We sell robot kits and motor drivers online to hobbyists and schools, and customers keep asking for a ready-built base to put them on.
We want a small tracked tank chassis, sold without cells, that survives the post and does not come back because of a wiring puzzle.

1. It carries 100 g of electronics on our deck plate. The plate stands on two M2.5 hexagon spacers, 5 mm across flats, on the centre line and 147 mm apart lengthwise.
2. Without the deck it is at most 205 mm long, 110 mm wide and 60 mm high. With cells it weighs at most 320 g.
3. It runs at 6 V from four AA cells (IEC LR6, up to 14.5 x 50.5 mm), or from our 6 V adapter with a 3.5 x 1.35 mm plug, centre plus. The adapter must never charge the cells.
4. At 6 V with the payload it does at least 0.2 m/s on the level, climbs 15 degrees and turns on the spot.
5. With the payload it crosses a 4 mm cable without its belly touching.
6. Our two-channel drivers connect through two-pole keyed connectors of 2.5 mm pitch. Straight from the box, with no driver, it must also run forward, so that support can tell a faulty chassis from faulty wiring.
7. It withstands 20 N upward under any one wheel, and 30 N lengthwise on either end of a track. A track held fast at full power must do no damage.
8. The customer changes cells with one small screwdriver, and cannot do so while it is switched on. He fits a new track without tools.
9. It is used on dry indoor floors.
10. We expect 50,000 a year. The factory cost should stay under 6 US dollars without cells, with tooling spread over the first year.

The designer's answer:

**What the floor and the parcel ask**

I start with 258 g for the chassis with cells. With 100 g on the deck that is 3.5 N on the floor. On 15 degrees the slope takes 0.358 x 9.81 x sin 15 = 0.9 N. Turning on the spot drags about 100 mm of track sideways. At a friction of 0.8 that is 0.8 x 3.5 x 100 / 4 = 70 N mm, or 0.9 N from each track at 79 mm between their middles. The drive is therefore small. The knocks of 20 and 30 N are many times the weight, and they size the studs and shafts.

**Cells low, motors over them**

Four cells abreast need 58 mm. Even if I use the full 110 mm of width, the tub between the wheels is only about 57 mm inside. Two rows of two need 29 x 101 mm, so they go into the belly, where their weight is lowest. The tub is 47 mm wide down there and 58 mm above a ledge, which leaves the lower sides free for the suspension.

Small 130-size brushed motors are cheap and suit 6 V. Placed crosswise, end to end, two of them with shafts and terminals take 2 x 37 = 74 mm. At the width limit the hull offers 68 mm, before any gears. I lay them lengthwise, side by side, 30 mm apart above the bay roof. The lid over them tops out at 51 mm.

**Turning the corner cheaply**

A lengthwise motor needs a right-angle stage. A worm would waste much of a small motor's power, and bevel gears need the motor set accurately along its axis. A crown gear runs with a plain spur pinion, which may sit more than a millimetre fore or aft. Two spur stages of module 0.5 follow: 30/10 x 33/10 x 36/10 = 35.6.

At 11,500 rpm the sprocket turns at 323 rpm, and on a 9.5 mm track radius that gives 0.32 m/s unloaded. The motor's running torque of 0.8 mN m gives 0.8 x 35.6 x 0.7 = 20 N mm, or 2.1 N per track. At that load the motor loses about a fifth of its speed, which leaves 0.25 m/s. At stall, 3.6 mN m becomes 90 N mm, and the last gear's teeth see 10 N.

Case and lid part on the line of the gear pins, so everything is laid in from above, the crown gear with a short roll on the middle gear's teeth. The exception is the crown mesh, whose face teeth the pinion can't drop into. The motor's cradle is therefore open to the front. The motor goes in 3.5 mm forward and slides back, and the lid's end wall keeps it there. The pinion's blind bore stops on the shaft's end, so the motor has to be ordered with a shaft that ends 9 mm from its face.

The drive shaft is 2 mm steel. It runs in the case and in a saddle at the hull wall, about 19 mm apart, with the sprocket overhung. A 30 N knock acts 12.6 mm outside the saddle's middle: 378 N mm on 0.785 mm³ is 480 MPa. Soft wire would bend, so the shaft is hardened. Heading it from wire also gives a collar for the gear to stop on, with no turning.

**Wheels that give way one at a time**

Rigid wheels would lift the whole chassis onto a cable. Wheels in vertical slides would hang about 13 mm outside their guides, and tend to jam. I use eight short arms, each pivoting 17 mm behind its wheel and giving 7 mm of travel.

Each wheel carries about 0.44 N. The first and last also bear some 0.8 N of the track's pull. A torsion coil of 0.6 mm wire gives 0.45 N at the lower stop and 0.95 N at the top. That suits the middle wheels, but an end wheel would lie on its upper stop. The end arms get 0.8 mm wire, for 1.5 to 3.1 N. Play between coil and stud takes some of this away, and I estimate that the wheels sink by up to 2.4 mm under payload.

The arms are acetal, which runs well on the hull's ABS. A 20 N kerb load acts 7.5 mm outside the stub axle's shoulder: 150 N mm on 7.2 mm³ is 21 MPa. The hull's stud takes the twist, 20 x 13.2 = 264 N mm on 12.2 mm³, or 22 MPa. That is why the stud is 5 mm at its root and steps down to 3.5 mm only near its end.

The idler's stud follows the same idea. On a 5 mm neck, 30 N gives 255 N mm and 19 MPa. A plain 4 mm stud would see about 34 MPa, too near what ABS bears.

**A track without a tensioner**

An adjustable idler adds parts and one more thing for a customer to get wrong. The track is a moulded endless rubber ring, 5.4 mm shorter than its way, and pulls with about 1.3 N. It is meant to go on by hand. Eleven teeth at each edge of sprocket and idler enter notches in the track, and horns inside it run in a groove of the road wheels.

**Power, leads and the door**

The cells' plus goes through a resettable fuse and the slide switch to two keyed connectors, and each motor's plug fits either of them. Plugged together, both tracks run forward; the customer's driver goes in between. Each motor has its own fuse, which holds 0.25 A and trips at 0.5 A. The adapter's plug opens a break contact in the socket and parts the cells from the circuit.

The door slides 4.5 mm forward before it lifts out. Its notch passes the switch lever only in the off position. One screw holds it.

**Making 50,000**

The cost aim decides most processes. Hull, door, gearbox and road wheels are injection-moulded ABS with 1.3 to 1.5 mm main walls; gears, sprockets, idlers and arms are acetal or nylon. One wheel, one sprocket, one idler and one track serve both sides; only arms and their springs are handed. The hull's side slides form all its studs, so the suspension needs no brackets. The windows over the door's hooks and the vents under the motors lean 4 degrees, because the mould's halves shut on each other there. Contacts are stamped brass, each held by a tab bent over the bay's end wall. Motors, switch, socket, fuses and screws are bought.

Contacts, switch and socket go into the hull first, then springs, arms and wheels from each side. The gearbox is built on the bench, lowered in with its shafts in the wall slots, and held by four screws. Tracks, leads and door follow; the customer adds the cells. For service, the lid comes off with the same cross-head driver.

**Check against the brief**

1. Deck: pitch met. The screw wells are 146.8 mm apart against 147, and the rear one is oblong, for 0.6 mm either way. The rear spacer must be 6 mm longer than the front one, and at least 30 mm to clear the lid; the buyer has to confirm both.
2. Size: met, about 185 x 97 x 51 mm against 205 x 110 x 60. Mass: met at 258 g against 320. A sum by piece comes nearer 280 g, still inside, and the first samples will be weighed.
3. Cells and adapter: met for both supplies, missed for a reversed cell. Two 50.5 mm cells leave 4.8 mm for their spring. Shoulders keep a reversed cell off the plus plates, but a cell reversed at a spring still conducts. The other three then charge it, and it may leak or burst, so before release the bay must keep a reversed cell from conducting in either place. A fixed rib between the two cells of a row won't do: LR6 cells are 49.2 to 50.5 mm long, so the place where they meet shifts by up to 1.3 mm, and the pip that has to reach past the rib may be only 1 mm high. An insulating stop that moves with the cells has to be worked out and tried.
4. Speed, slope and turn: to be tested, because the friction in the tracks is not known. The drive gives 0.25 m/s and 2.1 N per track, against 0.5 N per track for the slope and 0.9 N for the turn.
5. Cable: the lowest points, the switch's lever and the guards beside it, hang at 7 mm and may sink to 4.6 mm. To be tested with payload, above all forwards, where a push from the front turns the arms down.
6. Running from the box: met, with the plugs joined. Connectors: two poles, keyed and 2.5 mm pitch as asked, but the buyer still has to name their series.
7. Knocks: met by calculation with the load at the track's middle, at 22 MPa in ABS that yields near 40. At the track's outer edge the hull's studs see 34 and 35 MPa, which is too near, and the shaft 760; thicker studs or a stronger plastic, and the shaft's hardness, have to be worked out and tested. The arms are not made for much more; 70 N on one wheel is beyond them. Stall: gears and shaft hold 90 N mm, at about 22 and 57 MPa, but the track may jump a tooth, and what that does to it has to be tried. NiMH cells drive only about 0.52 A through a motor fuse that trips at 0.5 A, so tripping has to be tested. The post: not shown; packing isn't in the model yet, and needs a drop test.
8. Cells: missed. Opening and closing the door both need the switch off, but once the door is out, the lever is free, and cells can be changed with the power on. Before release, the supply has to be made dead whenever the door is off. A second switch, pressed by the closed door, could do that in the minus leads from the socket, where it cuts off cells and adapter alike. Its seat, its leads and a travel that allows for the door's play have to be worked out. The model still lacks both this and the means to keep a cell reversed at a spring from conducting. Fitting a track by hand: to be tested.
9. Dry floors: plain greased bearings without seals suit this; their wear has to be tested.
10. Cost: not costed; parts, assembly and tooling have to be priced against the 6 dollars. Bought motors, shared mouldings, the headed shaft and the missing tensioner serve it.

Two more weak spots remain. With all wheels on their upper stops the track has about 2 mm of slack, and only teeth and horns keep it on; a shorter track or less travel has to be worked out. The crown mesh has a contact ratio of about 1.2 when all play is taken up, and must be run at stall.

design.py (build123d, millimetres) builds the pieces and their assembly, and ends with product, the parts list, where each made piece names the folder of its shop programs. Part 1 of 2:

FILE: design.py
"""Tracked RC tank chassis: a moulded tub on eight sprung road wheels, driven by two 130 motors from four AA cells.

x runs across, y forward to the switch end, z up. Wheels, arms and gears are built about their own z axis, which points outboard.
"""

from math import acos, atan2, copysign, cos, degrees, dist, hypot, pi, radians, sin, sqrt, tan

from build123d import *


SIDES = {"left": -1, "right": 1}
DRAFT = 1  # degrees, walls
SEAT_DRAFT = 0.6  # degrees, studs, bores and ribs
SHUT_DRAFT = 4  # degrees, windows and slots at which the mould's halves shut on each other
LEAN, SEAT_LEAN = tan(radians(DRAFT)), tan(radians(SEAT_DRAFT))
LEAD_IN, BLEND = 0.3, 0.4  # chamfer at a mouth, radius in an inside corner
WALL_BLEND = 0.7  # radius where two walls of the hull or the gearbox meet
PLAY = 0.1  # a side, between mouldings that run on each other
ON_BASE = (Align.CENTER, Align.CENTER, Align.MIN)

# Hull
WALL = 1.5
BELLY_Z, LEDGE_Z = 8, 25.5
TUB_X, SIDE_X = 23.5, 29  # half widths below and above the ledge
LEDGE_RISE = 0.3
BELLY_REAR, BELLY_FRONT = -74.5, 57.5
TAIL, BOW, NOSE = (-101, 30), (77, LEDGE_Z), (81, 27)  # y, z of the plates' ends
TAIL_LIP, TAIL_TOP, NOSE_TOP = 3, 31.5, 33
WALL_TOP = [(69, 42), (-93, 45), (-100.5, 38.5)]  # upper edge of the side walls, front to rear
WELL_Y, WELL_SEAT = (-83.8, 63), (20.5, 26.5)  # screw wells for the buyer's deck, and the heights at which their screws' heads bear
WELL_BORE, WELL_HOLE = 5.1, (3.9, 2.9)  # for M2.5 screws (ISO 7045)
REAR_WELL_L = 6.3  # oblong, and with a wide hole, so that it takes up the scatter of the deck's pitch
WELL_SOCKET, WELL_TOP, WELL_WALL = (7.2, 6), (28, 35), 1.3  # for M2.5 hexagon spacers, 5 across flats
SHAFT_SLOT = 8  # width at the top of the wall
SADDLE_X, SADDLE_W, SADDLE_H = 24.8, 4.6, 1  # the drive shaft's outer bearing, inside the wall

# Battery bay, for four AA cells (IEC LR6: 14.5 x 50.5 at most)
BAY_X, BAY_REAR, BAY_FRONT, BAY_ROOF = 14.6, -60.7, 45.9, 24.3  # inside, at the roof
FLOOR_Z = BELLY_Z + WALL
SHELF_Z, ROOF_Z = FLOOR_Z + WALL, BAY_ROOF + WALL
CELL_D, CELL_L, CELL_X, CELL_Z = 14.3, 50.3, 7.3, 16.9
BAY_END_WALL = 1.7
CONTACT_X, CONTACT_T, END_CONTACT_W = 7.8, 0.4, 7
BRIDGE_W = 2 * CONTACT_X + END_CONTACT_W
RAMP_Z, RAMP_L, RAMP_ANGLE, RAMP_R, RAMP_RELIEF = 12.8, 2.7, 22, 0.6, 0.6  # each contact's lower end is bent back into the wall, and leads a cell's pip in
SHOULDER_W, SHOULDER_PROUD = 1.3, 0.6  # beside each contact: the pip reaches past it, a reversed cell's flat end doesn't
SILL_X, SILL_REAR = (-1.3, 4.2), 44.7  # the divider between the pack's poles; its foot floors the door's notch from side to side
SILL_SEAM, SILL_STEP = 47.2, 0.4  # the floor steps down where it leaves the door's seat
BARRIER_L, BARRIER_H = 7, 7.5  # the divider goes on above the roof, higher than the solder tags
MARK_L, MARK_W, MARK_DEEP, MARK_IN = 6, 1.2, 0.3, 8  # plus and minus signs in the roof
TAGS_W, TAG_SLOT, TAG_R, TAG_CORNER = 5.8, 0.6, 0.4, 0.5  # what passes through the roof
CLINCH_W, CLINCH_L, TAG_W, TAG_H, TAG_HOLE = 2.4, 1.2, 2.6, 5.5, 1.2  # the tab that is bent over the wall, and the upright solder tag
CELL_SPRING_D, CELL_SPRING_WIRE, CELL_SPRING_COILS, CELL_SPRING_FREE = 5.6, 0.6, 3.5, 8.6  # 3.5 N on the shortest cells, 11 N on the longest
CELL_SPRING_L = BAY_FRONT - BAY_REAR - 2 * CELL_L - 2 * CONTACT_T

# Door
DOOR_X, DOOR_REAR, DOOR_FRONT, DOOR_R, DOOR_GAP = 15.9, -62, 49.3, 2.5, 0.3
DOOR_SLIDE = 4.5  # forward, before it lifts out
OPENING_X, RECESS_FRONT = DOOR_X + DOOR_GAP, 55.6
EAR_Y, EAR_W, EAR_H, EAR_BORE, NAIL_ROOM = -67, 7.2, 3.2, 4.5, 2.7
LUG_Y, LUG_L, LUG_X, LUG_PLAY = -8.2, 5.5, 17.8, 0.2
HOOK_Y, HOOK_L, HOOK_T = 37, 4, 1.3  # hooks that slide in over the door's seat and hold its front end
DOOR_RIB_X, DOOR_RIB_W, DOOR_RIB_H = 13.8, 1, 3  # between and beside the cells
NOTCH_X, NOTCH_W, NOTCH_L = 1.5, 4.9, 4.7  # passes the switch lever only when that is off
PANEL_Y, PANEL_W, PANEL_L, PANEL_DEEP, PANEL_SLOPE = -7.3, 24, 16.6, 0.5, 40
OVAL_AT, OVAL_L, OVAL_W, OVAL_TURN = (-3.2, -55.6), 10.8, 3, 119
GUARD_X, GUARD_IN, GUARD_REAR, GUARD_FRONT, GUARD_H = 20, 12.8, 46.4, 56.5, 1

# Switch and socket
SWITCH_Y, SWITCH_L, SWITCH_W, SWITCH_H, SWITCH_PINS = 51.4, 11, 5.6, 6.5, 3.2
LEVER_W, LEVER_L, SWITCH_TRAVEL = 3.3, 4, 3
SWITCH_SCREW_X = 7.6
JACK_X, JACK_FRONT, JACK_W, JACK_L, JACK_H = 20, -99.3, 6.4, 11.5, 6.5  # DC barrel socket 3.5 x 1.35
JACK_AXIS, JACK_MOUTH, JACK_DEEP, JACK_BLOCK, JACK_BACK_R = 2.9, 3.9, 8.5, 2.5, 2.6
JACK_SLEEVE, JACK_BREAK, JACK_CENTRE, JACK_TAG = 5.8, 8.3, 10.8, (1.6, 0.3, 3)  # its tags, from the mouth
JACK_TOP = TAIL_TOP + JACK_H
JACK_SCREW = (JACK_X - 5.3, -93)
RIB = 1.2

# Screws: thread-forming, 2.2 x 8 with a pan head, 2 x 6 and 1.7 x 8 with a washer head
PAN_D, PAN_L, PAN_HEAD, PAN_PILOT, PAN_CLEAR, PAN_BOSS = 2.2, 8, 4.2, 1.75, 2.5, 4.6
FLANGED_D, FLANGED_L, FLANGED_HEAD, FLANGED_PILOT, FLANGED_BOSS = 2, 6, 5.5, 1.6, 4.4
SMALL_D, SMALL_L, SMALL_HEAD, SMALL_PILOT = 1.7, 8, 4.4, 1.4

# Track
TRACK_X, TRACK_W, LINKS = 39.5, 14.6, 68
WEB, PAD_H, PAD_L, PAD_W, PAD_GAP = 1.6, 1.1, 3.7, 4.4, 1.4
PIN_HEAD_D, PIN_HEAD_H = 1.1, 0.4  # dummy pin head between the slots
SLOT_L, SLOT_W, SLOT_X, LINK_HOLE = 3.7, 1.1, 2.5, (1.6, 1.2)
EDGE_NOTCH, EDGE_NOTCH_X, FORK_W, FORK_DEEP = 2, 5.2, 1.6, 0.9
PAD_R, CONNECTOR_H, CONNECTOR_X = 0.5, 0.7, 6.2  # the pads' corners; the connectors stand on the web as far out as their forks, and the teeth lie between them
HORN_L, HORN_W, HORN_H = 2.2, 1.2, 1.7  # guide horns on the inside
FIRST_LINK = 2.3  # from the rear road wheel
# The track is drawn as moulded, so far inside its end wheels and road wheels: 5.4 mm short of its way, more than any one wheel's full travel gives back.
# Its rubber, 80 Shore A, takes about 0.9 N for each per cent of stretch, so it pulls with 1.3 N at rest, and the rated pull in reverse leaves no slack.
TRACK_GRIP, ROAD_GRIP = 0.9, 0.7

# Wheels
WHEEL_R, WHEEL_PITCH, WHEEL_IN, WHEEL_OUT = 11, 33.6, -7.4, 8.8  # faces, from the track's middle
WHEEL_Z = WHEEL_R - ROAD_GRIP + WEB + PAD_H
WHEEL_Y = [WHEEL_PITCH * (1.5 - k) for k in range(4)]
GROOVE_W, GROOVE_DEEP = 2.2, 2.2  # for the horns
WHEEL_WEB = (0.9, 2.3)
HUB_FACE = 4.1  # the screw's washer stands just clear of it
SPROCKET, IDLER = (-74, 28.5), (73, 29.5)
TEETH, DRUM_R, TIP_R, SPOOL_HALF = 11, 8.7, 10.1, 7.2
TOOTH_T, TOOTH_ROOT, TOOTH_TIP, TOOTH_BEVEL, RIM_T = 1.7, 1.7, 1.1, 0.8, 1.2
BARREL_R, SPOOL_WALL, FACE_RECESS_R = 6.8, 1.3, 4.6
STUD_D = 4  # at the tips of the stub axles
STUB_END = TRACK_X + HUB_FACE + PLAY
IDLER_BOSS_D, IDLER_BOSS_X, IDLER_NECK_D = 6.3, 31, 5  # the boss on the wall steps down to a neck, which runs on to the idler's middle
IDLER_HUB_D = 7.4

# Suspension
ARM_REACH, WHEEL_TRAVEL = 17, 7  # at the top of its travel the arm lies level
ARM_L, ARM_SWING = hypot(ARM_REACH, WHEEL_TRAVEL), degrees(atan2(WHEEL_TRAVEL, ARM_REACH))
PIVOT_Y, PIVOT_Z = [y - ARM_REACH for y in WHEEL_Y], WHEEL_Z + WHEEL_TRAVEL
ARM_X, ARM_W, ARM_H, ARM_EYE_D, ARM_BOSS_D = 26.3, 5.4, (5.4, 3.2), 6.3, 5.4  # the bar's height at the pivot and at the wheel
PIVOT_D, ARBOR_D, ARM_EYE_W, HEAD_ROOM = 3.5, 4.9, 4.1, SMALL_HEAD + 0.3  # the arm runs on both steps of its stud
PIVOT_STEP = 2.2  # from the arm's inner face to the cone between them
ARM_POCKET = (5.4, 9.6, 1.8)  # from, to and width
CUP_D, CUP_BORE, CUP_DEEP = 9.3, 7.2, 1.6
CUP_FLOOR = 1
PEG_AT, PEG_D, PEG_L, PEG_PLAY = 11.6, 2.6, 4.1, 0.15
BUMP_W, PEG_OVERRUN = 1.6, 2  # the upper stop's width, and the degrees by which the peg's slot runs past it
PAD_X, PAD_D, SPRING_SEAT_X = ARM_X - CUP_DEEP - PLAY, 11.8, 23.4
PIVOT_END = ARM_X + ARM_EYE_W + PLAY
COIL_D, COIL_TURNS, COIL_PITCH, COIL_LEG, COIL_PRELOAD = 6.9, 2.5, 1, 4, 18
MIDDLE_WIRE, END_WIRE = 0.6, 0.8  # 0.45 to 0.95 N at a middle wheel; 1.5 to 3.1 N at an end wheel, which also bears 0.8 N of the track's pull
COIL_X, LEG_SLOT = 24.05, 1.3
LEG_REST_T, LEG_REST_H, LEG_REST_W = 1.1, 3.5, 3.5  # the lug on top of the arm's cup, against which the spring's leg lies

# Gear train, 35.6 : 1; the places along each axis count from the motor's middle
MODULE, PRESSURE, BACKLASH = 0.5, 20, 0.08
PINION_Z, CROWN_Z, SMALL_Z, MIDDLE_Z, OUTPUT_Z = 10, 30, 10, 33, 36
SHIFT = 0.3
RATIO = CROWN_Z / PINION_Z * MIDDLE_Z / SMALL_Z * OUTPUT_Z / SMALL_Z
GEAR_X, SPLIT_Z = 15, 39.5
MIDDLE_Y = SPROCKET[0] + sqrt((MODULE * (SMALL_Z + OUTPUT_Z) / 2) ** 2 - (SPLIT_Z - SPROCKET[1]) ** 2)
CROWN_Y = MIDDLE_Y + MODULE * (SMALL_Z + MIDDLE_Z) / 2
HUB_IN, HUB_OUT, GEAR_HUB_D = -5.7, 4.8, 3.9
CROWN_HUB, THRUST_D = (-5.8, HUB_OUT), 6  # its greased outer end bears 0.1 N on the well's wall and holds the crown in mesh
OUTPUT_HUB, OUTPUT_HUB_D = (-5.1, 3.7), 5
GATE_ROOM_D, GATE_ROOM_DEEP, PIN_BOSS_D = 3.7, 0.5, 5.6  # a pocket in the well's wall clears the gate's vestige round a gear's bore
COLLAR_D, COLLAR_T = 4, 0.8  # on the drive shaft; the output gear is pressed up to it
CROWN_TIP, CROWN_FACE, CROWN_T, CROWN_R = 2.2, 3.35, 1.2, (7.5, 8.5)  # contact ratio 1.4, and 1.2 with all play taken up
MIDDLE_FACE, OUTPUT_FACE, GEAR_WEB = (-1.2, 1.4), (-4.9, -1.8), 1.4
PINION_AT, PINION_L, PINION_LEAD = 5.2, 4.6, 0.5
SHAFT_D, SHAFT_IN, SHAFT_L, PRESS, PIN_L, PIN_PLAY, ROD_CHAMFER = 2, 6.8, 37.5, 0.05, 16, 0.1, 0.2  # the knurls stand proud of the press fit

# Motor, size 130, and gearbox
MOTOR_Y, MOTOR_D, MOTOR_FLATS, MOTOR_L, MOTOR_CAP = -44.8, 20.4, 15.4, 25.1, 5
MOTOR_BOSS_D, MOTOR_BOSS_H, MOTOR_SHAFT_L, MOTOR_TAG_AT, MOTOR_TAG_L = 6.15, 1.6, 9, 6.7, 3
CASE_WALL, GEAR_ROOM, CROWN_ROOM, MIDDLE_ROOM, OUTPUT_ROOM, TUNNEL_H = 1.3, (-6, 4.9), 9, 9, 9.9, 7
POD_R, BARREL_BLEND = 1.2, 0.5  # outside edges of the wells and barrels, and the corners at the motor's ends
CROWN_SLIDE, CROWN_ROLL = (1.2, 0.5), 15  # the crown gear's way into mesh: forward and up from its seat, and the degrees that it rolls
MOTOR_SLIDE = 3.5  # the motor is laid in so far forward, clear of the crown, and pushed back into mesh; the lid's end wall keeps it there
DECK_Y, WING_Y, WING_X = (-79, -24), (-83.5, -49.5), 27.3
MOUNT_X, MOUNT_Y, LOCATOR_Y, LOCATOR_D = 24.8, (-80.4, -52.6), -65.4, 2
LID_SCREW_Y, LID_PEG_Y = (-30, -54), (-42, -75)
MOTOR_PLAY = 0.15  # beside the flats; the draft closes it at their corners
SEAT_X, SHAFT_CLEAR = SHAFT_IN - 0.2, 0.2  # end of the drive shaft's inner bearing, and its room in the well's outer wall
VENT_W, VENT_L = 6, 14  # under each motor
MOUNT_Z = SPLIT_Z - CASE_WALL

# Leads and fuses
WIRE_D, PLUG_X, PLUG_Y, PLUG_PINS = 1.2, 11, 25, 2.5
MOTOR_COMB, PLUS_COMB, MINUS_COMB = (-1, 12.8), (33, 0), (-6, 0)  # y, and x of the middle of a pair of leads
COMB_H, COMB_FLOOR, COMB_PITCH, COMB_SLOT = 4.5, 1.5, 2.4, WIRE_D - 0.2
FUSE_D, MOTOR_FUSE_D, FUSE_T, FUSE_PITCH, FUSE_WIRE, FUSE_LEGS = 6.9, 5.8, 3.1, 5.1, 0.5, 4.5
SOCKET_W, SOCKET_H, SOCKET_L, PLUG_W, PLUG_H, PLUG_L, PLUG_IN = 7, 4.2, 15, 5.4, 2.8, 14, 7


def outline(plane, points, blend=0):
    """A polygon on a plane, with its inside corners rounded by blend."""
    with BuildSketch(plane) as shape:
        Polygon(*points, align=None)
        if blend:
            offset(amount=blend, kind=Kind.INTERSECTION)
            offset(amount=-blend)
    return shape.sketch


def plan(z, x0, x1, y0, y1, r=0):
    """A level rectangle between limits, with corners of radius r."""
    with BuildSketch(Plane.XY.offset(z)) as shape:
        with Locations(((x0 + x1) / 2, (y0 + y1) / 2)):
            Rectangle(abs(x1 - x0), abs(y1 - y0))
        if r:
            fillet(shape.vertices(), r)
    return shape.sketch


def block(high, x0, x1, y0, y1):
    """A drafted block between limits, which rises or hangs from z = 0."""
    with BuildPart() as solid:
        extrude(plan(0, x0, x1, y0, y1), abs(high), taper=DRAFT)
        if high < 0:
            mirror(about=Plane.XY, mode=Mode.REPLACE)
    return solid.part


def turned(points):
    """A solid of revolution about z, from (radius, z) points."""
    with BuildPart() as solid:
        revolve(outline(Plane.XZ, points), Axis.Z)
    return solid.part


def post(d, root, tip, lean=LEAN):
    """A drafted post or core pin along z, d across at its tip."""
    return turned([(0, root), (d / 2 + abs(tip - root) * lean, root), (d / 2, tip), (0, tip)])


def stud(d, root, tip):
    """A stub axle with a lead-in."""
    r = d / 2
    return turned([(0, root), (r + (tip - root) * SEAT_LEAN, root), (r, tip - LEAD_IN), (r - 0.15, tip), (0, tip)])


def stud_bore(d, root, tip):
    """The running bore for a stub axle, with a lead-in at its wide end."""
    r = d / 2 + PLAY
    wide = r + (tip - root) * SEAT_LEAN
    return turned([(0, root), (wide + LEAD_IN, root), (wide, root + LEAD_IN), (r, tip), (0, tip)])


def stepped_stud(wide_d, narrow_d, root, step, end, play=0):
    """A stud in two steps with a cone between them; or, with play, the bore that runs on it."""
    wide, narrow, cone = wide_d / 2 + play, narrow_d / 2 + play, step - PLAY + play
    neck = cone + wide - narrow
    tip = [(narrow, end)] if play else [(narrow, end - LEAD_IN), (narrow - 0.15, end)]
    return turned([(0, root), (wide + (cone - root) * SEAT_LEAN, root), (wide, cone), (narrow + (end - neck) * SEAT_LEAN, neck), *tip, (0, end)])


def bore(d, mouth, end, lead=0.2):
    """A straight bore with a lead-in at its mouth."""
    r = d / 2
    return turned([(0, mouth), (r + lead, mouth), (r, mouth + copysign(LEAD_IN, end - mouth)), (r, end), (0, end)])


def pilot(d, mouth, end):
    """The drafted pilot hole for a thread-forming screw, with a lead-in at its mouth."""
    r = d / 2
    return turned([(0, mouth), (r + 0.15, mouth), (r, mouth + copysign(LEAD_IN, end - mouth)), (r - abs(end - mouth) * SEAT_LEAN, end), (0, end)])


def lies_at(edge, z):
    """Whether an edge lies level at height z."""
    return all(abs((edge @ part).Z - z) < 1e-4 for part in (0, 0.5, 1))


def footed(solid, z, way=1):
    """A solid that rises along `way` from a level face at height z, with a fillet round its foot."""
    box = solid.bounding_box()
    with BuildPart() as foot:
        add(solid)
        plate = extrude(plan(z, box.min.X - 2, box.max.X + 2, box.min.Y - 2, box.max.Y + 2), -way * 2 * WALL)
        seat, = [face for face in foot.faces() if face.inner_wires()]
        fillet(seat.inner_wires()[0].edges(), WALL_BLEND)
        add(plate, mode=Mode.SUBTRACT)
    return foot.part


def polar(r, angle):
    return r * cos(radians(angle)), r * sin(radians(angle))


def outboard(side, x, y, z, turn=0):
    """A place on one side with z outboard and x forward; a turn raises the forward end on either side."""
    return Plane((side * x, y, z), x_dir=(0, 1, 0), z_dir=(side, 0, 0)).location * Location((0, 0, 0), side * turn)


# ---------------------------------------------------------------- hull


def hull_section(inset=0):
    """The right half of the tub's cross-section, from the belly up, as x, z."""
    top = 60
    ledge_x = TUB_X + (LEDGE_Z - BELLY_Z) * LEAN
    points = [(TUB_X, BELLY_Z), (ledge_x, LEDGE_Z), (SIDE_X, LEDGE_Z + LEDGE_RISE), (SIDE_X + (top - LEDGE_Z) * LEAN, top)]
    return [(x - inset, z + inset) for x, z in points]


def hull_prism(side_view, inset=0):
    """What a side view and the cross-section have in common."""
    half = hull_section(inset)
    with BuildPart() as prism:
        extrude(outline(Plane.YZ, side_view), 40, both=True)
        extrude(outline(Plane.XZ, half + [(-x, z) for x, z in reversed(half)], 0 if inset else WALL_BLEND), 130, both=True, mode=Mode.INTERSECT)
    return prism.part


HULL_UNDERSIDE = [TAIL, (BELLY_REAR, BELLY_Z), (BELLY_FRONT, BELLY_Z), BOW, NOSE]


def inside_plate(foot, end, z):
    """The point at height z on the inner face of the plate that slopes from the belly at foot to end."""
    run = (end[0] - foot) / (end[1] - BELLY_Z)
    return foot + run * (z - BELLY_Z) - WALL * hypot(1, run) * run / abs(run), z


def hull_room():
    """The inside of the tub, with its corners rounded."""
    lip_y, front_y = TAIL[0] + TAIL_LIP, NOSE[0] - WALL - 0.1
    bow = inside_plate(BELLY_FRONT, BOW, BOW[1] + WALL + 0.5)
    side_view = [(-110, 60), (-110, TAIL_TOP), (lip_y, TAIL_TOP), inside_plate(BELLY_REAR, TAIL, TAIL[1] - 0.7), inside_plate(BELLY_REAR, TAIL, FLOOR_Z),
                 inside_plate(BELLY_FRONT, BOW, FLOOR_Z), bow, (front_y - 0.1, NOSE[1] + WALL), (front_y, NOSE_TOP), (90, NOSE_TOP), (90, 60)]
    with BuildPart() as room:
        add(hull_prism(side_view, WALL))
        offset(amount=-WALL_BLEND, kind=Kind.INTERSECTION)
        offset(amount=WALL_BLEND)
    return room.part


def shaft_slot(x, length):
    """The slot in which a drive shaft is lowered into the side wall, cut outward from x; its foot is the shaft's greased outer bearing."""
    (y, z), r = SPROCKET, (SHAFT_D + PIN_PLAY) / 2
    with BuildPart() as slot:
        with BuildSketch(Plane.YZ.offset(x)):
            with Locations((y, z)):
                Circle(r)
                half = [(r, 0), (r + 0.1, 2), (SHAFT_SLOT / 2 - 0.3, 6), (SHAFT_SLOT / 2, 18)]
                Polygon(*half, *[(-u, v) for u, v in reversed(half)], align=None)
        extrude(amount=length)
    return slot.part


LUG_NOTCH = (LUG_Y + DOOR_SLIDE - LUG_L / 2 - DOOR_GAP, LUG_Y + DOOR_SLIDE + LUG_L / 2 + DOOR_GAP)
LUG_REAR = LUG_Y - LUG_L / 2 - DOOR_GAP
TAGS = [(CONTACT_X, BAY_FRONT, -1), (-CONTACT_X, BAY_FRONT, -1), (0, BAY_REAR, 1)]  # minus, plus and bridge: x, y and the way into the bay
ROWS = [(CELL_X, BAY_FRONT - CONTACT_T, -1), (-CELL_X, BAY_REAR + CONTACT_T, 1)]  # where each row's spring stands, and the way to its plus
HOOK_REAR, HOOK_FRONT = HOOK_Y - HOOK_L / 2, HOOK_Y + HOOK_L / 2
HOOK_GAP = (HOOK_REAR + DOOR_SLIDE - DOOR_GAP, HOOK_FRONT + DOOR_SLIDE + DOOR_GAP)  # in the door's seat, where a hook goes in


def on_end_wall(x0, x1, y, way, profile):
    """A prism across one of the bay's end walls, from (distance into the bay, z) points."""
    with BuildPart() as prism:
        extrude(outline(Plane.YZ.offset(min(x0, x1)), [(y + way * into, z) for into, z in profile]), abs(x1 - x0), dir=(1, 0, 0))
    return prism.part


def hook_windows():
    """Over the seats on which the door's hooks slide; they are cored through the roof."""
    with BuildPart() as windows:
        for side in SIDES.values():
            extrude(plan(SHELF_Z, side * BAY_X, side * (OPENING_X + WALL_BLEND + PLAY), HOOK_REAR - DOOR_GAP, HOOK_GAP[1]), ROOF_Z - SHELF_Z, taper=-SHUT_DRAFT)
    return windows.part


def belly_pockets():
    """All that opens to the underside: door recess, battery bay, switch slot and screw wells."""
    deep = BAY_ROOF - FLOOR_Z
    with BuildPart() as pockets:
        extrude(plan(FLOOR_Z, -BAY_X - deep * LEAN, BAY_X + deep * LEAN, BAY_REAR - deep * LEAN, BAY_FRONT + deep * LEAN), deep, taper=DRAFT)
        fillet(pockets.edges().filter_by(lambda edge: abs(edge.center().X) > 1 and edge.center().Z > SHELF_Z), WALL_BLEND)
        extrude(plan(BELLY_Z - 1, -OPENING_X, OPENING_X, DOOR_REAR - DOOR_GAP, RECESS_FRONT, DOOR_R + DOOR_GAP), WALL + 1)
        extrude(plan(FLOOR_Z, *SILL_X, SILL_REAR, BAY_FRONT + 2), deep, taper=-SEAT_DRAFT, mode=Mode.SUBTRACT)
        extrude(plan(FLOOR_Z, SILL_X[0] - PLAY, SILL_X[1] + PLAY, SILL_REAR - PLAY, SILL_SEAM), SILL_STEP)
        proud, ramp = CONTACT_T + SHOULDER_PROUD, tan(radians(RAMP_ANGLE))
        shoulder = [(-1, FLOOR_Z), (-deep * LEAN, FLOOR_Z), (proud, RAMP_Z), (proud + 0.1, BAY_ROOF), (-1, BAY_ROOF)]
        relief = [(0, FLOOR_Z), ((FLOOR_Z - RAMP_Z) * ramp, FLOOR_Z), (0, RAMP_Z)]
        for y, way in ((BAY_FRONT, -1), (BAY_REAR, 1)):
            for side in SIDES.values():
                flanks = side * (BRIDGE_W / 2 + PLAY), side * (BRIDGE_W / 2 + PLAY + SHOULDER_W)
                drafted = extrude(plan(BAY_ROOF, *flanks, y - 2, y + 2), -deep, taper=SEAT_DRAFT, mode=Mode.PRIVATE)
                add(on_end_wall(*flanks, y, way, shoulder) & drafted, mode=Mode.SUBTRACT)
        for (x, y, way), wide in zip(TAGS, (END_CONTACT_W, END_CONTACT_W, BRIDGE_W)):
            add(on_end_wall(x - wide / 2 - PLAY, x + wide / 2 + PLAY, y, way, relief))
            extrude(plan(BAY_ROOF, x - TAGS_W / 2 - PLAY, x + TAGS_W / 2 + PLAY, y, y + way * TAG_SLOT), WALL)
        with BuildSketch(Plane.XY.offset(BAY_ROOF)):
            for x, y, way in ROWS:
                for start in (CELL_SPRING_L, CELL_SPRING_L + CELL_L):
                    minus, plus = [(x, y + way * (start + at)) for at in (MARK_IN, CELL_L - MARK_IN)]
                    with Locations(minus, plus):
                        Rectangle(MARK_L, MARK_W)
                    with Locations(plus):
                        Rectangle(MARK_W, MARK_L)
        extrude(amount=MARK_DEEP)
        ear = EAR_W / 2 + DOOR_GAP
        extrude(plan(BELLY_Z - 1, -ear, ear, EAR_Y - ear - NAIL_ROOM, EAR_Y + ear + DOOR_SLIDE, ear - 0.05), EAR_H + 1, taper=SEAT_DRAFT)
        with Locations((0, EAR_Y)):
            add(pilot(PAN_PILOT, BELLY_Z + EAR_H, BELLY_Z + EAR_H + PAN_L - 0.4))
        for side in SIDES.values():
            extrude(plan(BELLY_Z - 1, side * BAY_X, side * (LUG_X + DOOR_GAP), *LUG_NOTCH), SHELF_Z - BELLY_Z + 1)
            for gap in ((LUG_REAR, LUG_NOTCH[0]), HOOK_GAP):
                extrude(plan(FLOOR_Z, side * BAY_X, side * OPENING_X, *gap), WALL)
        with Locations((0, SWITCH_Y, FLOOR_Z)):
            Box(LEVER_W + SWITCH_TRAVEL + 2 * DOOR_GAP, LEVER_W + 2 * DOOR_GAP, WALL, align=ON_BASE)
        with BuildSketch(Plane.XY.offset(WELL_SEAT[0])):
            with Locations((0, WELL_Y[0])):
                SlotOverall(REAR_WELL_L, WELL_BORE, rotation=90)
        extrude(amount=BELLY_Z - WELL_SEAT[0], taper=-SEAT_DRAFT)
        with Locations((0, WELL_Y[1])):
            add(post(WELL_BORE, BELLY_Z, WELL_SEAT[1], SEAT_LEAN))
        for y, seat, hole in zip(WELL_Y, WELL_SEAT, WELL_HOLE):
            with Locations((0, y)):
                add(post(hole, seat, seat + WALL))
    return pockets.part


def jack_cradle():
    """Walls round the DC socket, which lies on the rear lip with its tags up."""
    low, high = LEDGE_Z - 7, JACK_TOP - LEDGE_Z + 7
    x0, x1, y0, y1 = JACK_X - JACK_W / 2 - 0.15, JACK_X + JACK_W / 2 + 0.35, JACK_FRONT - 0.15, JACK_FRONT + JACK_L + 0.15
    with BuildPart() as cradle:
        foot = RIB + high * SEAT_LEAN - 0.2
        extrude(plan(low, x0 - foot, x1 + foot, y0 - foot, y1 + foot), high, taper=SEAT_DRAFT)
        with Locations(JACK_SCREW):
            add(post(FLANGED_BOSS, low, JACK_TOP, SEAT_LEAN))
        extrude(plan(JACK_TOP, x0, x1, y0, y1), -high, taper=SEAT_DRAFT, mode=Mode.SUBTRACT)
        extrude(plan(low, x0 - 0.5, x1 + 0.5, y1 - 4.2, y1 - 4.2 + RIB), TAIL_TOP + JACK_AXIS - JACK_BACK_R - low, taper=SEAT_DRAFT)  # carries the socket's back
        mouth = JACK_MOUTH / 2 + 0.4
        extrude(plan(JACK_TOP, JACK_X - mouth, JACK_X + mouth, y0 - 3, y0 + 1), -JACK_H, taper=DRAFT, mode=Mode.SUBTRACT)
        with Locations(JACK_SCREW):
            add(pilot(FLANGED_PILOT, JACK_TOP, LEDGE_Z + 1), mode=Mode.SUBTRACT)
    return cradle.part


def pivot(root, play=0):
    """A pivot's stud from root outward; or, with play, the arm's bore for it."""
    return stepped_stud(ARBOR_D, PIVOT_D, root, ARM_X + PIVOT_STEP, PIVOT_END, play)


def pivot_pad():
    """One suspension station on the right wall, about its pivot: x forward, y up, z from the hull's middle."""
    root, up = TUB_X - 0.5, LEDGE_Z - PIVOT_Z + 0.6
    with BuildPart() as pad:
        with BuildSketch(Plane.XY.offset(root)):
            Circle(PAD_D / 2)
            Rectangle(PAD_D, up, align=(Align.CENTER, Align.MIN))
        extrude(amount=PAD_X - root)
        with Locations((0, 0, PAD_X)), PolarLocations(PAD_D / 2 - 0.6, 5, 180, 225):  # dummy bolt heads
            Cylinder(0.45, 0.4, align=ON_BASE)
        add(pivot(root))
        meets = ARM_BOSS_D / 2 + ARM_W * LEAN - (ARM_X - root) * SEAT_LEAN
        extrude(plan(root, ARM_L - BUMP_W / 2, ARM_L + BUMP_W / 2, meets, up + LEDGE_RISE), SIDE_X - 0.2 - root, taper=SEAT_DRAFT)  # upper stop, which the wheel's boss meets
    return pad.part


def spring_seat():
    """The ring round a pivot in which the spring lies, and the slot for its fixed leg."""
    with BuildPart() as seat:
        with BuildSketch(Plane.XY.offset(SPRING_SEAT_X)):
            Circle(CUP_BORE / 2)
            with Locations((-COIL_D / 2, 0)):
                Rectangle(LEG_SLOT, COIL_LEG + 0.5, align=(Align.MIN, Align.MIN))
        extrude(amount=PAD_X - SPRING_SEAT_X)
        add(pivot(TUB_X - 0.5), mode=Mode.SUBTRACT)
    return seat.part


def peg_slot():
    """The curved slot whose lower end stops an arm's peg, about the pivot."""
    r = PEG_D / 2 + PEG_PLAY
    short = degrees((PEG_PLAY + (ARM_X - TUB_X) * SEAT_LEAN) / PEG_AT)
    with BuildPart() as slot:
        with BuildSketch(Plane.XY.offset(TUB_X - WALL - 0.5)):
            SlotArc(Edge.make_circle(PEG_AT, start_angle=short - ARM_SWING, end_angle=PEG_OVERRUN - short), 2 * r)
        extrude(amount=WALL + 1.2)
    return slot.part


def wire_comb(y, x):
    """A slotted rib on the bay's roof that pinches a pair of leads, so that a pull doesn't reach their solder."""
    half, floor = (COMB_PITCH + COMB_SLOT) / 2 + RIB, ROOF_Z + COMB_FLOOR
    with BuildPart() as comb:
        extrude(plan(ROOF_Z, x - half, x + half, y - RIB / 2, y + RIB / 2), COMB_H, taper=DRAFT)
        for slot in (x - COMB_PITCH / 2, x + COMB_PITCH / 2):
            extrude(plan(floor, slot - COMB_SLOT / 2, slot + COMB_SLOT / 2, y - RIB, y + RIB), COMB_H, taper=-DRAFT, mode=Mode.SUBTRACT)
    return comb.part


def make_hull():
    skin = hull_prism([*HULL_UNDERSIDE, (NOSE[0] - 0.1, NOSE_TOP), *WALL_TOP])
    pivots = [outboard(1, 0, y, PIVOT_Z) for y in PIVOT_Y]
    with BuildPart() as right:  # what stands on the right half
        add(wire_comb(*MOTOR_COMB))
        extrude(plan(LEDGE_Z + 1, SADDLE_X, SIDE_X - 0.5, SPROCKET[0] - SADDLE_W / 2, SPROCKET[0] + SADDLE_W / 2), SPROCKET[1] + SADDLE_H - LEDGE_Z - 1, taper=DRAFT)
        with Locations(*pivots):
            add(pivot_pad())
        with Locations(outboard(1, 0, *IDLER)):
            add([post(IDLER_BOSS_D, SIDE_X - 0.5, IDLER_BOSS_X), stepped_stud(IDLER_NECK_D, STUD_D, IDLER_BOSS_X, TRACK_X, STUB_END)])
        for y in MOUNT_Y:  # bosses for the gearbox, tied to the wall
            with Locations((MOUNT_X, y)):
                add(post(PAN_BOSS, LEDGE_Z + 1, MOUNT_Z, SEAT_LEAN))
        with Locations((MOUNT_X, LOCATOR_Y)):
            add(post(LOCATOR_D + 0.8, LEDGE_Z + 1, MOUNT_Z, SEAT_LEAN))
            add(post(LOCATOR_D - 0.2, MOUNT_Z, SPLIT_Z - 0.1, 0.08))
        for y, wide in ((MOUNT_Y[0], 3), (MOUNT_Y[1], 3), (LOCATOR_Y, RIB)):
            extrude(plan(LEDGE_Z + 1, MOUNT_X, SIDE_X - 0.5, y - wide / 2, y + wide / 2), MOUNT_Z - LEDGE_Z - 1, taper=SEAT_DRAFT)
        with BuildSketch(Plane.XY.offset(BELLY_Z)) as guard:  # guard beside the switch
            add(plan(0, GUARD_IN, GUARD_X, GUARD_REAR, GUARD_FRONT))
            fillet(guard.vertices().group_by(Axis.Y)[-1].sort_by(Axis.X)[-1], DOOR_R)
        extrude(amount=-GUARD_H)
        chamfer(right.faces().sort_by(Axis.Z)[0].edges(), BLEND)
    with BuildPart() as right_holes:
        with Locations(*pivots):
            add([peg_slot(), spring_seat()])
            add(pilot(SMALL_PILOT, PIVOT_END, TUB_X - WALL - 0.5))
        with Locations(outboard(1, 0, *IDLER)):
            add(pilot(FLANGED_PILOT, STUB_END, SIDE_X - WALL - 0.3))
        add(shaft_slot(SADDLE_X - 0.5, SIDE_X + 2 - SADDLE_X))
        with Locations(*[(MOUNT_X, y) for y in MOUNT_Y]):
            add(pilot(PAN_PILOT, MOUNT_Z, LEDGE_Z + WALL))
        extrude(plan(FLOOR_Z - LUG_PLAY, OPENING_X, LUG_X + DOOR_GAP, LUG_REAR, LUG_NOTCH[0]), 2 * WALL)  # window over the lip that holds a door lug
        with Locations((SWITCH_SCREW_X, SWITCH_Y)):
            add(pilot(FLANGED_PILOT, SHELF_Z + SWITCH_H, SHELF_Z - 0.2))
    with BuildPart() as hull:
        add(skin)
        add(hull_room(), mode=Mode.SUBTRACT)
        # battery bay, with the shelf on which the door and the switch lie
        shelf = extrude(plan(FLOOR_Z, -OPENING_X - WALL, OPENING_X + WALL, DOOR_REAR - DOOR_GAP - WALL, RECESS_FRONT + WALL, DOOR_R), WALL, mode=Mode.PRIVATE)
        bay = extrude(plan(SHELF_Z, -OPENING_X, OPENING_X, BAY_REAR - BAY_END_WALL, BAY_FRONT + BAY_END_WALL, 1), ROOF_Z - SHELF_Z, taper=DRAFT, mode=Mode.PRIVATE)
        add([footed(shelf, FLOOR_Z), footed(bay, SHELF_Z)])
        barrier = BAY_FRONT + RIB
        extrude(plan(ROOF_Z, -RIB / 2, RIB / 2, barrier - BARRIER_L, barrier), BARRIER_H, taper=SEAT_DRAFT)
        add([wire_comb(*PLUS_COMB), wire_comb(*MINUS_COMB)])
        over_lug = LUG_X + DOOR_GAP + RIB
        extrude(plan(FLOOR_Z, -over_lug, over_lug, LUG_NOTCH[0], LUG_NOTCH[1] + RIB), WALL + RIB)
        ear = EAR_W / 2 + DOOR_GAP + WALL
        extrude(plan(FLOOR_Z, -ear, ear, EAR_Y - ear - NAIL_ROOM, BAY_REAR + 4, ear - 0.5), EAR_H, taper=DRAFT)
        with Locations((0, EAR_Y)):
            add(post(PAN_BOSS, SHELF_Z, BELLY_Z + EAR_H + PAN_L + 0.8))
        # seat of the switch
        with Locations((SWITCH_SCREW_X, SWITCH_Y), (-SWITCH_SCREW_X, SWITCH_Y)):
            add(post(FLANGED_BOSS - 0.5, SHELF_Z, SHELF_Z + SWITCH_H, SEAT_LEAN))
        for way in (-1, 1):
            beside = SWITCH_Y + way * (SWITCH_W / 2 + PLAY)
            extrude(plan(SHELF_Z, -SWITCH_L / 2 + 1, SWITCH_L / 2 - 1, beside, beside + way * RIB), 3, taper=DRAFT)
        for y, seat, top, socket in zip(WELL_Y, WELL_SEAT, WELL_TOP, WELL_SOCKET):
            with Locations((0, y)):
                add(post(socket + 2 * WELL_WALL, BELLY_Z + 1, top, SEAT_LEAN))
                add(post(socket, top, seat + WALL, SEAT_LEAN), mode=Mode.SUBTRACT)
        add(jack_cradle())
        add(skin, mode=Mode.INTERSECT)
        add([right.part, right.part.mirror(Plane.YZ)])
        add([right_holes.part, right_holes.part.mirror(Plane.YZ)], mode=Mode.SUBTRACT)
        add([belly_pockets(), hook_windows()], mode=Mode.SUBTRACT)
        for x, y, way in TAGS:  # the wall's edge is broken where a contact's tab is bent over it
            add(on_end_wall(x - TAGS_W / 2 - PLAY, x + TAGS_W / 2 + PLAY, y, way, [(0, ROOF_Z), (-TAG_R, ROOF_Z), (0, ROOF_Z - TAG_R)]), mode=Mode.SUBTRACT)
    return hull.part


def door_hollows():
    """What is sunk into the door's outer face, which lies on z = 0."""
    with BuildPart() as hollows:
        with BuildSketch():
            with Locations((0, PANEL_Y)):
                Rectangle(PANEL_W, PANEL_L)
            with Locations(OVAL_AT):
                SlotOverall(OVAL_L, OVAL_W, rotation=OVAL_TURN)
        extrude(amount=PANEL_DEEP, taper=PANEL_SLOPE)
        with Locations((0, EAR_Y)):
            add(post(EAR_BORE, 0, EAR_H - RIB))
            add(post(PAN_CLEAR, EAR_H - RIB, EAR_H))
    return hollows.part


def make_door():
    with BuildPart() as door:
        with BuildSketch():
            add(plan(0, -DOOR_X, DOOR_X, DOOR_REAR, DOOR_FRONT, DOOR_R))
            with Locations((0, EAR_Y + EAR_W / 2)):
                SlotCenterToCenter(EAR_W, EAR_W, rotation=90)
            with Locations((NOTCH_X, DOOR_FRONT)):
                Rectangle(NOTCH_W, 2 * NOTCH_L, mode=Mode.SUBTRACT)
        extrude(amount=WALL)
        with Locations((0, EAR_Y)):
            add(post(EAR_W - 0.2, WALL, EAR_H))
        for side in SIDES.values():  # lugs, which slide in over the belly
            extrude(plan(WALL, side * DOOR_RIB_X, side * LUG_X, LUG_Y - LUG_L / 2, LUG_Y + LUG_L / 2), WALL - LUG_PLAY)
        for x, end in ((-DOOR_RIB_X, HOOK_Y), (0, SILL_REAR - DOOR_SLIDE - DOOR_GAP), (DOOR_RIB_X, HOOK_Y)):
            extrude(plan(WALL, x - DOOR_RIB_W / 2, x + DOOR_RIB_W / 2, BAY_REAR + 9, end), DOOR_RIB_H, taper=SEAT_DRAFT)
        stem, toe, top = DOOR_RIB_X - DOOR_RIB_W / 2, WALL + DOOR_RIB_H - HOOK_T, WALL + DOOR_RIB_H
        side_view = [(HOOK_REAR, toe + LEAD_IN), (HOOK_REAR + 1, toe), (HOOK_FRONT, toe), (HOOK_FRONT, top), (HOOK_REAR, top)]
        for side in SIDES.values():  # hooks, each with a lead-in at its rear end
            extrude(plan(WALL, side * stem, side * (stem + HOOK_T), HOOK_REAR, HOOK_FRONT), DOOR_RIB_H)
            extrude(outline(Plane.YZ.offset(side * stem), side_view), DOOR_X - stem, dir=(side, 0, 0))
        add(door_hollows(), mode=Mode.SUBTRACT)
    return door.part


# ---------------------------------------------------------------- track and wheels

TRACK_WHEELS = [*[((y, WHEEL_Z), WHEEL_R - ROAD_GRIP) for y in WHEEL_Y[::-3]], *[(centre, DRUM_R - TRACK_GRIP) for centre in (IDLER, SPROCKET)]]


def track_runs(out):
    """The loop that lies `out` beyond the wheels: for each straight its ends and outward angle, then the centre, radius and sweep of the arc after it."""
    pairs = list(zip(TRACK_WHEELS, TRACK_WHEELS[1:] + TRACK_WHEELS[:1]))
    angles = [degrees(atan2(b[1] - a[1], b[0] - a[0]) - acos((ra - rb) / dist(a, b))) for (a, ra), (b, rb) in pairs]
    return [(Vector(a) + polar(ra + out, angle), Vector(b) + polar(rb + out, angle), angle, Vector(b), rb + out, (after - angle) % 360)
            for ((a, ra), (b, rb)), angle, after in zip(pairs, angles, angles[1:] + angles[:1])]


def track_loop(out):
    with BuildSketch() as loop:
        with BuildLine():
            for start, end, angle, centre, r, sweep in track_runs(out):
                Line(start, end)
                ThreePointArc(*[centre + polar(r, angle + sweep * part) for part in (0, 0.5, 1)])
        make_face()
    return loop.sketch


LINK_PITCH = sum((end - start).length + radians(sweep) * r for start, end, _, _, r, sweep in track_runs(WEB / 2)) / LINKS


def link_plane(link):
    """The middle of the web at a link: x along the track, y across it, z outward."""
    along = (FIRST_LINK + link * LINK_PITCH) % (LINKS * LINK_PITCH)
    for start, end, angle, centre, r, sweep in track_runs(WEB / 2):
        straight = (end - start).length
        if along <= straight:
            return Plane(start + (end - start) * (along / straight), x_dir=polar(1, angle + 90), z_dir=polar(1, angle))
        along -= straight
        if along <= radians(sweep) * r:
            angle += degrees(along / r)
            return Plane(centre + polar(r, angle), x_dir=polar(1, angle + 90), z_dir=polar(1, angle))
        along -= radians(sweep) * r


def tooth_turn(centre):
    """The angle at which an end wheel has a tooth in the link that is furthest out on it."""
    link = max((link_plane(k).origin for k in range(LINKS)), key=lambda p: p.X * centre[0])
    return degrees(atan2(link.Y - centre[1], link.X - centre[0]))


def make_track():
    links = [link_plane(k).location for k in range(LINKS)]
    joints = [link_plane(k + 0.5).location for k in range(LINKS)]
    with BuildPart() as pads:
        with BuildSketch():
            with GridLocations(0, PAD_W + PAD_GAP, 1, 2):
                RectangleRounded(PAD_L, PAD_W, PAD_R)
        extrude(amount=WEB + PAD_H)
    with BuildPart() as link_holes:  # the centre hole, and the notches for the sprocket's teeth
        with BuildSketch():
            Rectangle(*LINK_HOLE)
            with GridLocations(0, EDGE_NOTCH_X + TRACK_W / 2 + 1, 1, 2):
                Rectangle(EDGE_NOTCH, TRACK_W / 2 + 1 - EDGE_NOTCH_X)
        extrude(amount=WEB, both=True)
    with BuildPart() as joint_holes:  # the slots on which it hinges, and the forks of the connectors
        with BuildSketch():
            with GridLocations(0, 2 * SLOT_X, 1, 2):
                SlotOverall(SLOT_L, SLOT_W, rotation=90)
            with GridLocations(0, TRACK_W, 1, 2):
                Rectangle(FORK_W, 2 * FORK_DEEP)
        extrude(amount=WEB, both=True)
    with BuildPart() as horn:
        extrude(outline(Plane.XZ, [(-HORN_L / 2, 0), (-HORN_L / 4, -WEB / 2 - HORN_H), (HORN_L / 4, -WEB / 2 - HORN_H), (HORN_L / 2, 0)]), HORN_W / 2, both=True)
        Cylinder(PIN_HEAD_D / 2, WEB / 2 + PIN_HEAD_H, align=ON_BASE)
    with BuildPart() as track:
        extrude(track_loop(WEB + CONNECTOR_H), CONNECTOR_X, both=True)
        extrude(track_loop(WEB + PAD_H), PAD_GAP / 2 + PAD_W - PAD_R, both=True, mode=Mode.SUBTRACT)  # leaves a row of connectors on each side
        extrude(track_loop(WEB), TRACK_W / 2, both=True)
        extrude(track_loop(0), TRACK_W, both=True, mode=Mode.SUBTRACT)
        add([pad.moved(place) for pad in pads.solids() for place in links] + [horn.part.moved(place) for place in joints])
        extrude(track_loop(WEB + PAD_H), TRACK_W, both=True, mode=Mode.INTERSECT)
        add([hole.moved(place) for holes, places in ((link_holes, links), (joint_holes, joints)) for hole in holes.solids() for place in places], mode=Mode.SUBTRACT)
    return track.part


def make_road_wheel():
    groove_r, rim_r, hub_r, cap_r = WHEEL_R - GROOVE_DEEP, WHEEL_R - 1.4, STUD_D / 2 + 1.4, FLANGED_HEAD / 2 + 0.2
    rear, front = WHEEL_WEB
    tread = [(WHEEL_R - 0.4, WHEEL_IN), (WHEEL_R, WHEEL_IN + 0.4), (WHEEL_R, -GROOVE_W / 2), (groove_r, 0.3 - GROOVE_W / 2), (groove_r, GROOVE_W / 2 - 0.3),
             (WHEEL_R, GROOVE_W / 2), (WHEEL_R, WHEEL_OUT - 1.1), (WHEEL_R - 0.35, WHEEL_OUT - 0.9), (WHEEL_R - 0.45, WHEEL_OUT)]
    dish = [(rim_r - 0.2, WHEEL_OUT), (rim_r - 0.35, 3), (rim_r - 1.1, front), (6.4, front), (5.7, 3.5), (cap_r + 1.2, 3.5), (cap_r + 1, 6.5), (cap_r + 0.05, 6.5), (cap_r, HUB_FACE), (0, HUB_FACE)]
    back = [(0, WHEEL_IN), (hub_r, WHEEL_IN), (hub_r + 0.15, 2), (4.9, 2), (5.6, rear), (groove_r - 1.4, rear), (groove_r - 1.3, -1.4), (groove_r - 0.6, -2.2), (rim_r, -2.5), (rim_r + 0.1, WHEEL_IN)]
    with BuildPart() as wheel:
        revolve(outline(Plane.XZ, tread + dish + back, BLEND), Axis.Z)
        add(stud_bore(STUD_D, WHEEL_IN, HUB_FACE), mode=Mode.SUBTRACT)
    return wheel.part

def spool(hub_d, floor):
    """Two toothed flanges on a barrel that is cored from the inner side up to floor, round a hub."""
    rim = SPOOL_HALF - TOOTH_T - RIM_T
    deep = (floor + SPOOL_HALF) * LEAN
    outside = [(0, SPOOL_HALF), (DRUM_R, SPOOL_HALF), (DRUM_R, rim + 0.1), (BARREL_R, rim - 0.4), (BARREL_R, 0.4 - rim), (DRUM_R, -rim - 0.1), (DRUM_R, -SPOOL_HALF)]
    inside = [(BARREL_R - SPOOL_WALL + deep, -SPOOL_HALF), (BARREL_R - SPOOL_WALL, floor), (hub_d / 2 + deep, floor), (hub_d / 2, -SPOOL_HALF), (0, -SPOOL_HALF)]
    with BuildPart() as body:
        revolve(outline(Plane.XZ, outside + inside, BLEND), Axis.Z)
        with BuildSketch(Plane.XY.offset(SPOOL_HALF - TOOTH_T), Plane.XY.offset(-SPOOL_HALF)):
            with PolarLocations(0, TEETH):
                half = [(DRUM_R - 0.5, TOOTH_ROOT / 2), (DRUM_R + WEB / 2, TOOTH_ROOT / 2), (TIP_R, TOOTH_TIP / 2)]
                Polygon(*[(u, -v) for u, v in half], *reversed(half), align=None)
        extrude(amount=TOOTH_T)
        knee = TIP_R - TOOTH_BEVEL  # the teeth's outer sides are bevelled, and lead the track on
        add(turned([(0, -SPOOL_HALF), (knee, -SPOOL_HALF), (knee + SPOOL_HALF, 0), (knee, SPOOL_HALF), (0, SPOOL_HALF)]), mode=Mode.INTERSECT)
    return body.part


def make_sprocket():
    floor, end = SPOOL_HALF - 0.5, SHAFT_IN + SHAFT_L - TRACK_X
    with BuildPart() as sprocket:
        add(spool(OUTPUT_HUB_D, floor - SPOOL_WALL))
        add(post(2 * FACE_RECESS_R, SPOOL_HALF, floor, 0.3), mode=Mode.SUBTRACT)
        add(post(3.4, floor, SPOOL_HALF, 0.3))  # hub cap
        with Locations((0, 0, floor)), PolarLocations(3.3, 6):  # dummy bolt heads
            Cylinder(0.55, 0.4, align=ON_BASE)
        add(bore(SHAFT_D - PRESS, -SPOOL_HALF, end, LEAD_IN), mode=Mode.SUBTRACT)  # it stops on the shaft's end
    return sprocket.part


def idler_bore():
    """It runs on both steps of its stud, and the cone between them leads it on and stops it."""
    return stepped_stud(IDLER_NECK_D, STUD_D, -SPOOL_HALF, 0, HUB_FACE, PLAY)


def make_idler():
    with BuildPart() as idler:
        add(spool(IDLER_HUB_D, HUB_FACE - SPOOL_WALL))
        add(post(2 * FACE_RECESS_R - 1, SPOOL_HALF, HUB_FACE, 0.16), mode=Mode.SUBTRACT)
        add(idler_bore(), mode=Mode.SUBTRACT)
    return idler.part


# ---------------------------------------------------------------- suspension


def leg_slot(low, high):
    """Where the spring's leg leaves the cup, between two heights. The leg bears on its front wall, which is straight out to the mouth; the back wall flares to lead it in."""
    wall, back = COIL_D / 2, COIL_D / 2 - LEG_SLOT
    with BuildPart() as slot:
        section = [(back + low / 2, low), (wall, low), (wall, high), (back, high)]
        extrude(outline(Plane.XZ, section), CUP_D / 2 + 1, dir=(0, 1, 0))
    return slot.part


def arm_hollows():
    """What is cored out of the right arm from its inner face: the spring's seat, the pivot's bore, a pocket in the bar, and a hollow up to the wheel screw's pilot hole."""
    start, stop, wide = ARM_POCKET
    step, end = ARM_W - RIB, STUB_END - ARM_X - FLANGED_L - 1
    with BuildPart() as hollows:
        add([turned([(0, 0), (CUP_BORE / 2, 0), (CUP_BORE / 2 - 0.05, CUP_FLOOR), (0, CUP_FLOOR)]), leg_slot(0, CUP_FLOOR)])
        with Locations((0, 0, -ARM_X)):
            add(pivot(ARM_X + CUP_FLOOR, PLAY))
        with BuildSketch():
            with Locations(polar((start + stop) / 2, -ARM_SWING)):
                SlotOverall(stop - start, wide, rotation=-ARM_SWING)
        extrude(amount=step, taper=DRAFT)
        with Locations(polar(ARM_L, -ARM_SWING)):
            add(turned([(0, 0), (1.6, 0), (1.5, step), (1, step + 0.5), (FLANGED_PILOT / 2 + 0.1, end), (0, end)]))
    return hollows.part


def make_right_arm():
    """Built as it hangs on its lower stop, with the inner face of its bar on z = 0."""
    axle, peg = polar(ARM_L, -ARM_SWING), polar(PEG_AT, -ARM_SWING)
    shoulder, end = TRACK_X + WHEEL_IN - PLAY - ARM_X, STUB_END - ARM_X
    root, tip = ARM_H[0] / 2, ARM_H[1] / 2
    with BuildPart() as arm:
        with BuildSketch():
            Polygon((0, -root), (ARM_L, -tip), (ARM_L, tip), (0, root), rotation=-ARM_SWING, align=None)
        extrude(amount=ARM_W, taper=DRAFT)
        with BuildSketch(Plane.XZ):  # the cup over the spring, domed into the eye
            with BuildLine():
                dome = ThreePointArc((CUP_D / 2, 0.6), (CUP_D / 2 - 0.45, 1.7), (ARM_EYE_D / 2 + 0.05, 2.7))
                Polyline(dome @ 1, (ARM_EYE_D / 2, ARM_W), (0, ARM_W), (0, 0), (CUP_BORE / 2, 0), (CUP_BORE / 2 + 0.05, -CUP_DEEP),
                         (CUP_D / 2 - 0.05, -CUP_DEEP), (CUP_D / 2, 0), dome @ 0)
            make_face()
        revolve(axis=Axis.Z)
        with BuildSketch(Plane.XY.offset(-CUP_DEEP)):  # rest for the spring's leg
            with Locations((COIL_D / 2, 0)):
                Rectangle(LEG_REST_T, LEG_REST_H, align=Align.MIN)
            Circle(CUP_BORE / 2 + PLAY, mode=Mode.SUBTRACT)
        extrude(amount=LEG_REST_W)
        add(post(HEAD_ROOM, ARM_W, ARM_EYE_W), mode=Mode.SUBTRACT)  # the screw's head lies sunk in the eye
        add(leg_slot(-CUP_DEEP, 0), mode=Mode.SUBTRACT)
        with Locations(peg):
            nose = PEG_D / 2 - PEG_L * SEAT_LEAN
            add(turned([(0, 0), (PEG_D / 2, 0), (nose, LEAD_IN - PEG_L), (nose - LEAD_IN, -PEG_L), (0, -PEG_L)]))
            add(post(PEG_D - 0.8, ARM_W, RIB), mode=Mode.SUBTRACT)  # cored out behind the wheel
        with Locations(axle):
            add([post(ARM_BOSS_D, 0, shoulder), stud(STUD_D, shoulder, end)])
            add(pilot(FLANGED_PILOT, end, end - FLANGED_L - 1), mode=Mode.SUBTRACT)
        add(arm_hollows(), mode=Mode.SUBTRACT)
    return arm.part


def make_left_arm():
    with BuildPart() as arm:
        add(make_right_arm())
        mirror(about=Plane.XZ, mode=Mode.REPLACE)
    return arm.part


def coil_path(wire):
    """Centre line of a right spring, from the tip of the hull's leg to the tip of the arm's."""
    with BuildLine() as path:
        coil = Helix(COIL_PITCH, COIL_TURNS * COIL_PITCH, (COIL_D - wire) / 2, mode=Mode.PRIVATE).rotate(Axis.Z, 180)
        Line(coil @ 0 - (coil % 0) * COIL_LEG, coil @ 0)
        add(coil)
        Line(coil @ 1, coil @ 1 + (coil % 1) * COIL_LEG)
    return path.wire()


def torsion_spring(wire, side):
    path = coil_path(wire)
    with BuildPart() as spring:
        with BuildSketch(Plane(path @ 0, z_dir=path % 0)):
            Circle(wire / 2)
        sweep(path=path)
        if side < 0:
            mirror(about=Plane.XZ, mode=Mode.REPLACE)
    return spring.part


def make_right_spring():
    return torsion_spring(MIDDLE_WIRE, SIDES["right"])


def make_left_spring():
    return torsion_spring(MIDDLE_WIRE, SIDES["left"])


def make_right_end_spring():
    return torsion_spring(END_WIRE, SIDES["right"])


def make_left_end_spring():
    return torsion_spring(END_WIRE, SIDES["left"])


# ---------------------------------------------------------------- gears


def half_tooth(teeth, shift, r):
    """Half the angle, in radians, that an involute tooth takes at radius r."""
    pressure, pitch_r = radians(PRESSURE), MODULE * teeth / 2
    roll = acos(min(1, pitch_r * cos(pressure) / r))
    thick = MODULE * (pi / 2 + 2 * shift * tan(pressure)) - BACKLASH / 2
    return thick / 2 / pitch_r + tan(pressure) - pressure - tan(roll) + roll


def root_radius(teeth, shift):
    return MODULE * (teeth / 2 + shift - 1.25)


def spur(z, teeth, shift):
    """A ring of involute teeth at height z, with one tooth on x."""
    root, tip = root_radius(teeth, shift), MODULE * (teeth / 2 + shift + 1)
    start = max(root, MODULE * teeth / 2 * cos(radians(PRESSURE)))
    flank = [(r, degrees(half_tooth(teeth, shift, r))) for r in (start, (start + tip) / 2, tip)]
    with BuildSketch(Plane.XY.offset(z)) as shape:
        with BuildLine():
            for k in range(teeth):
                middle, foot = 360 * k / teeth, flank[0][1]
                for way in (-1, 1):
                    ThreePointArc(*[polar(r, middle + way * half) for r, half in flank])
                    if start > root:
                        Line(polar(root, middle + way * foot), polar(start, middle + way * foot))
                Line(polar(tip, middle - flank[2][1]), polar(tip, middle + flank[2][1]))
                Line(polar(root, middle + foot), polar(root, middle + 360 / teeth - foot))
        make_face()
    return shape.sketch


def crown_section(r):
    """Section of a crown tooth at radius r: the rack that rolls on the motor's pinion there."""
    rolling = r * PINION_Z / CROWN_Z
    slope = tan(acos(MODULE * PINION_Z / 2 * cos(radians(PRESSURE)) / rolling))
    half = rolling * (pi / PINION_Z - half_tooth(PINION_Z, SHIFT, rolling)) - BACKLASH / 2
    tip, foot = half + (CROWN_TIP - rolling) * slope, min(half + (CROWN_FACE - rolling) * slope, pi * r / CROWN_Z - 0.12)
    return outline(Plane.YZ.offset(r), [(-tip, CROWN_TIP), (tip, CROWN_TIP), (foot, CROWN_FACE), (-foot, CROWN_FACE)])


def make_pinion():
    with BuildPart() as pinion:
        extrude(spur(0, PINION_Z, SHIFT), PINION_L, dir=(0, 0, 1))
        root = root_radius(PINION_Z, SHIFT) + LEAD_IN
        add(turned([(root, PINION_L), (2 * root, PINION_L), (2 * root, PINION_L - 2 * PINION_LEAD)]), mode=Mode.SUBTRACT)  # lead-in for the crown's teeth
        add(bore(SHAFT_D - PRESS, 0, MOTOR_SHAFT_L - PINION_AT, 0.1), mode=Mode.SUBTRACT)  # it stops on the shaft's end
    return pinion.part


def make_crown_gear():
    inner, outer = CROWN_HUB
    with BuildPart() as tooth:
        loft([crown_section(r) for r in CROWN_R], ruled=True)
    with BuildPart() as gear:
        with Locations((0, 0, CROWN_FACE)):
            Cylinder(CROWN_R[1] + 0.05, CROWN_T, align=ON_BASE)
        with PolarLocations(0, CROWN_Z):
            add(tooth.part)
        extrude(spur(CROWN_FACE, SMALL_Z, SHIFT), OUTPUT_FACE[1] - CROWN_FACE, taper=SEAT_DRAFT)
        add([post(GEAR_HUB_D, OUTPUT_FACE[1], inner, SEAT_LEAN), post(THRUST_D, CROWN_FACE + CROWN_T, outer)])
        add(bore(SHAFT_D + PIN_PLAY, inner, outer), mode=Mode.SUBTRACT)
    return gear.part


def web_recess(teeth, hub_d, face, floor):
    """The ring that is cored out of a wheel between its hub and its rim."""
    inner, outer = hub_d / 2 + 0.2, root_radius(teeth, -SHIFT) - 1.3
    with BuildPart() as recess:
        add(turned([(inner, face), (outer, face), (outer - 0.2, floor), (inner + 0.2, floor)]))
        fillet(recess.edges().filter_by_position(Axis.Z, floor - 0.01, floor + 0.01).filter_by(GeomType.CIRCLE), BLEND)
    return recess.part


def make_middle_gear():
    low, high = MIDDLE_FACE
    with BuildPart() as gear:
        extrude(spur(low, MIDDLE_Z, -SHIFT), high - low, dir=(0, 0, 1))
        extrude(spur(HUB_IN, SMALL_Z, SHIFT), low - HUB_IN, dir=(0, 0, 1))
        add(post(GEAR_HUB_D, high, HUB_OUT))
        add(web_recess(MIDDLE_Z, GEAR_HUB_D, high, low + GEAR_WEB), mode=Mode.SUBTRACT)
        add(bore(SHAFT_D + PIN_PLAY, HUB_OUT, HUB_IN), mode=Mode.SUBTRACT)
    return gear.part
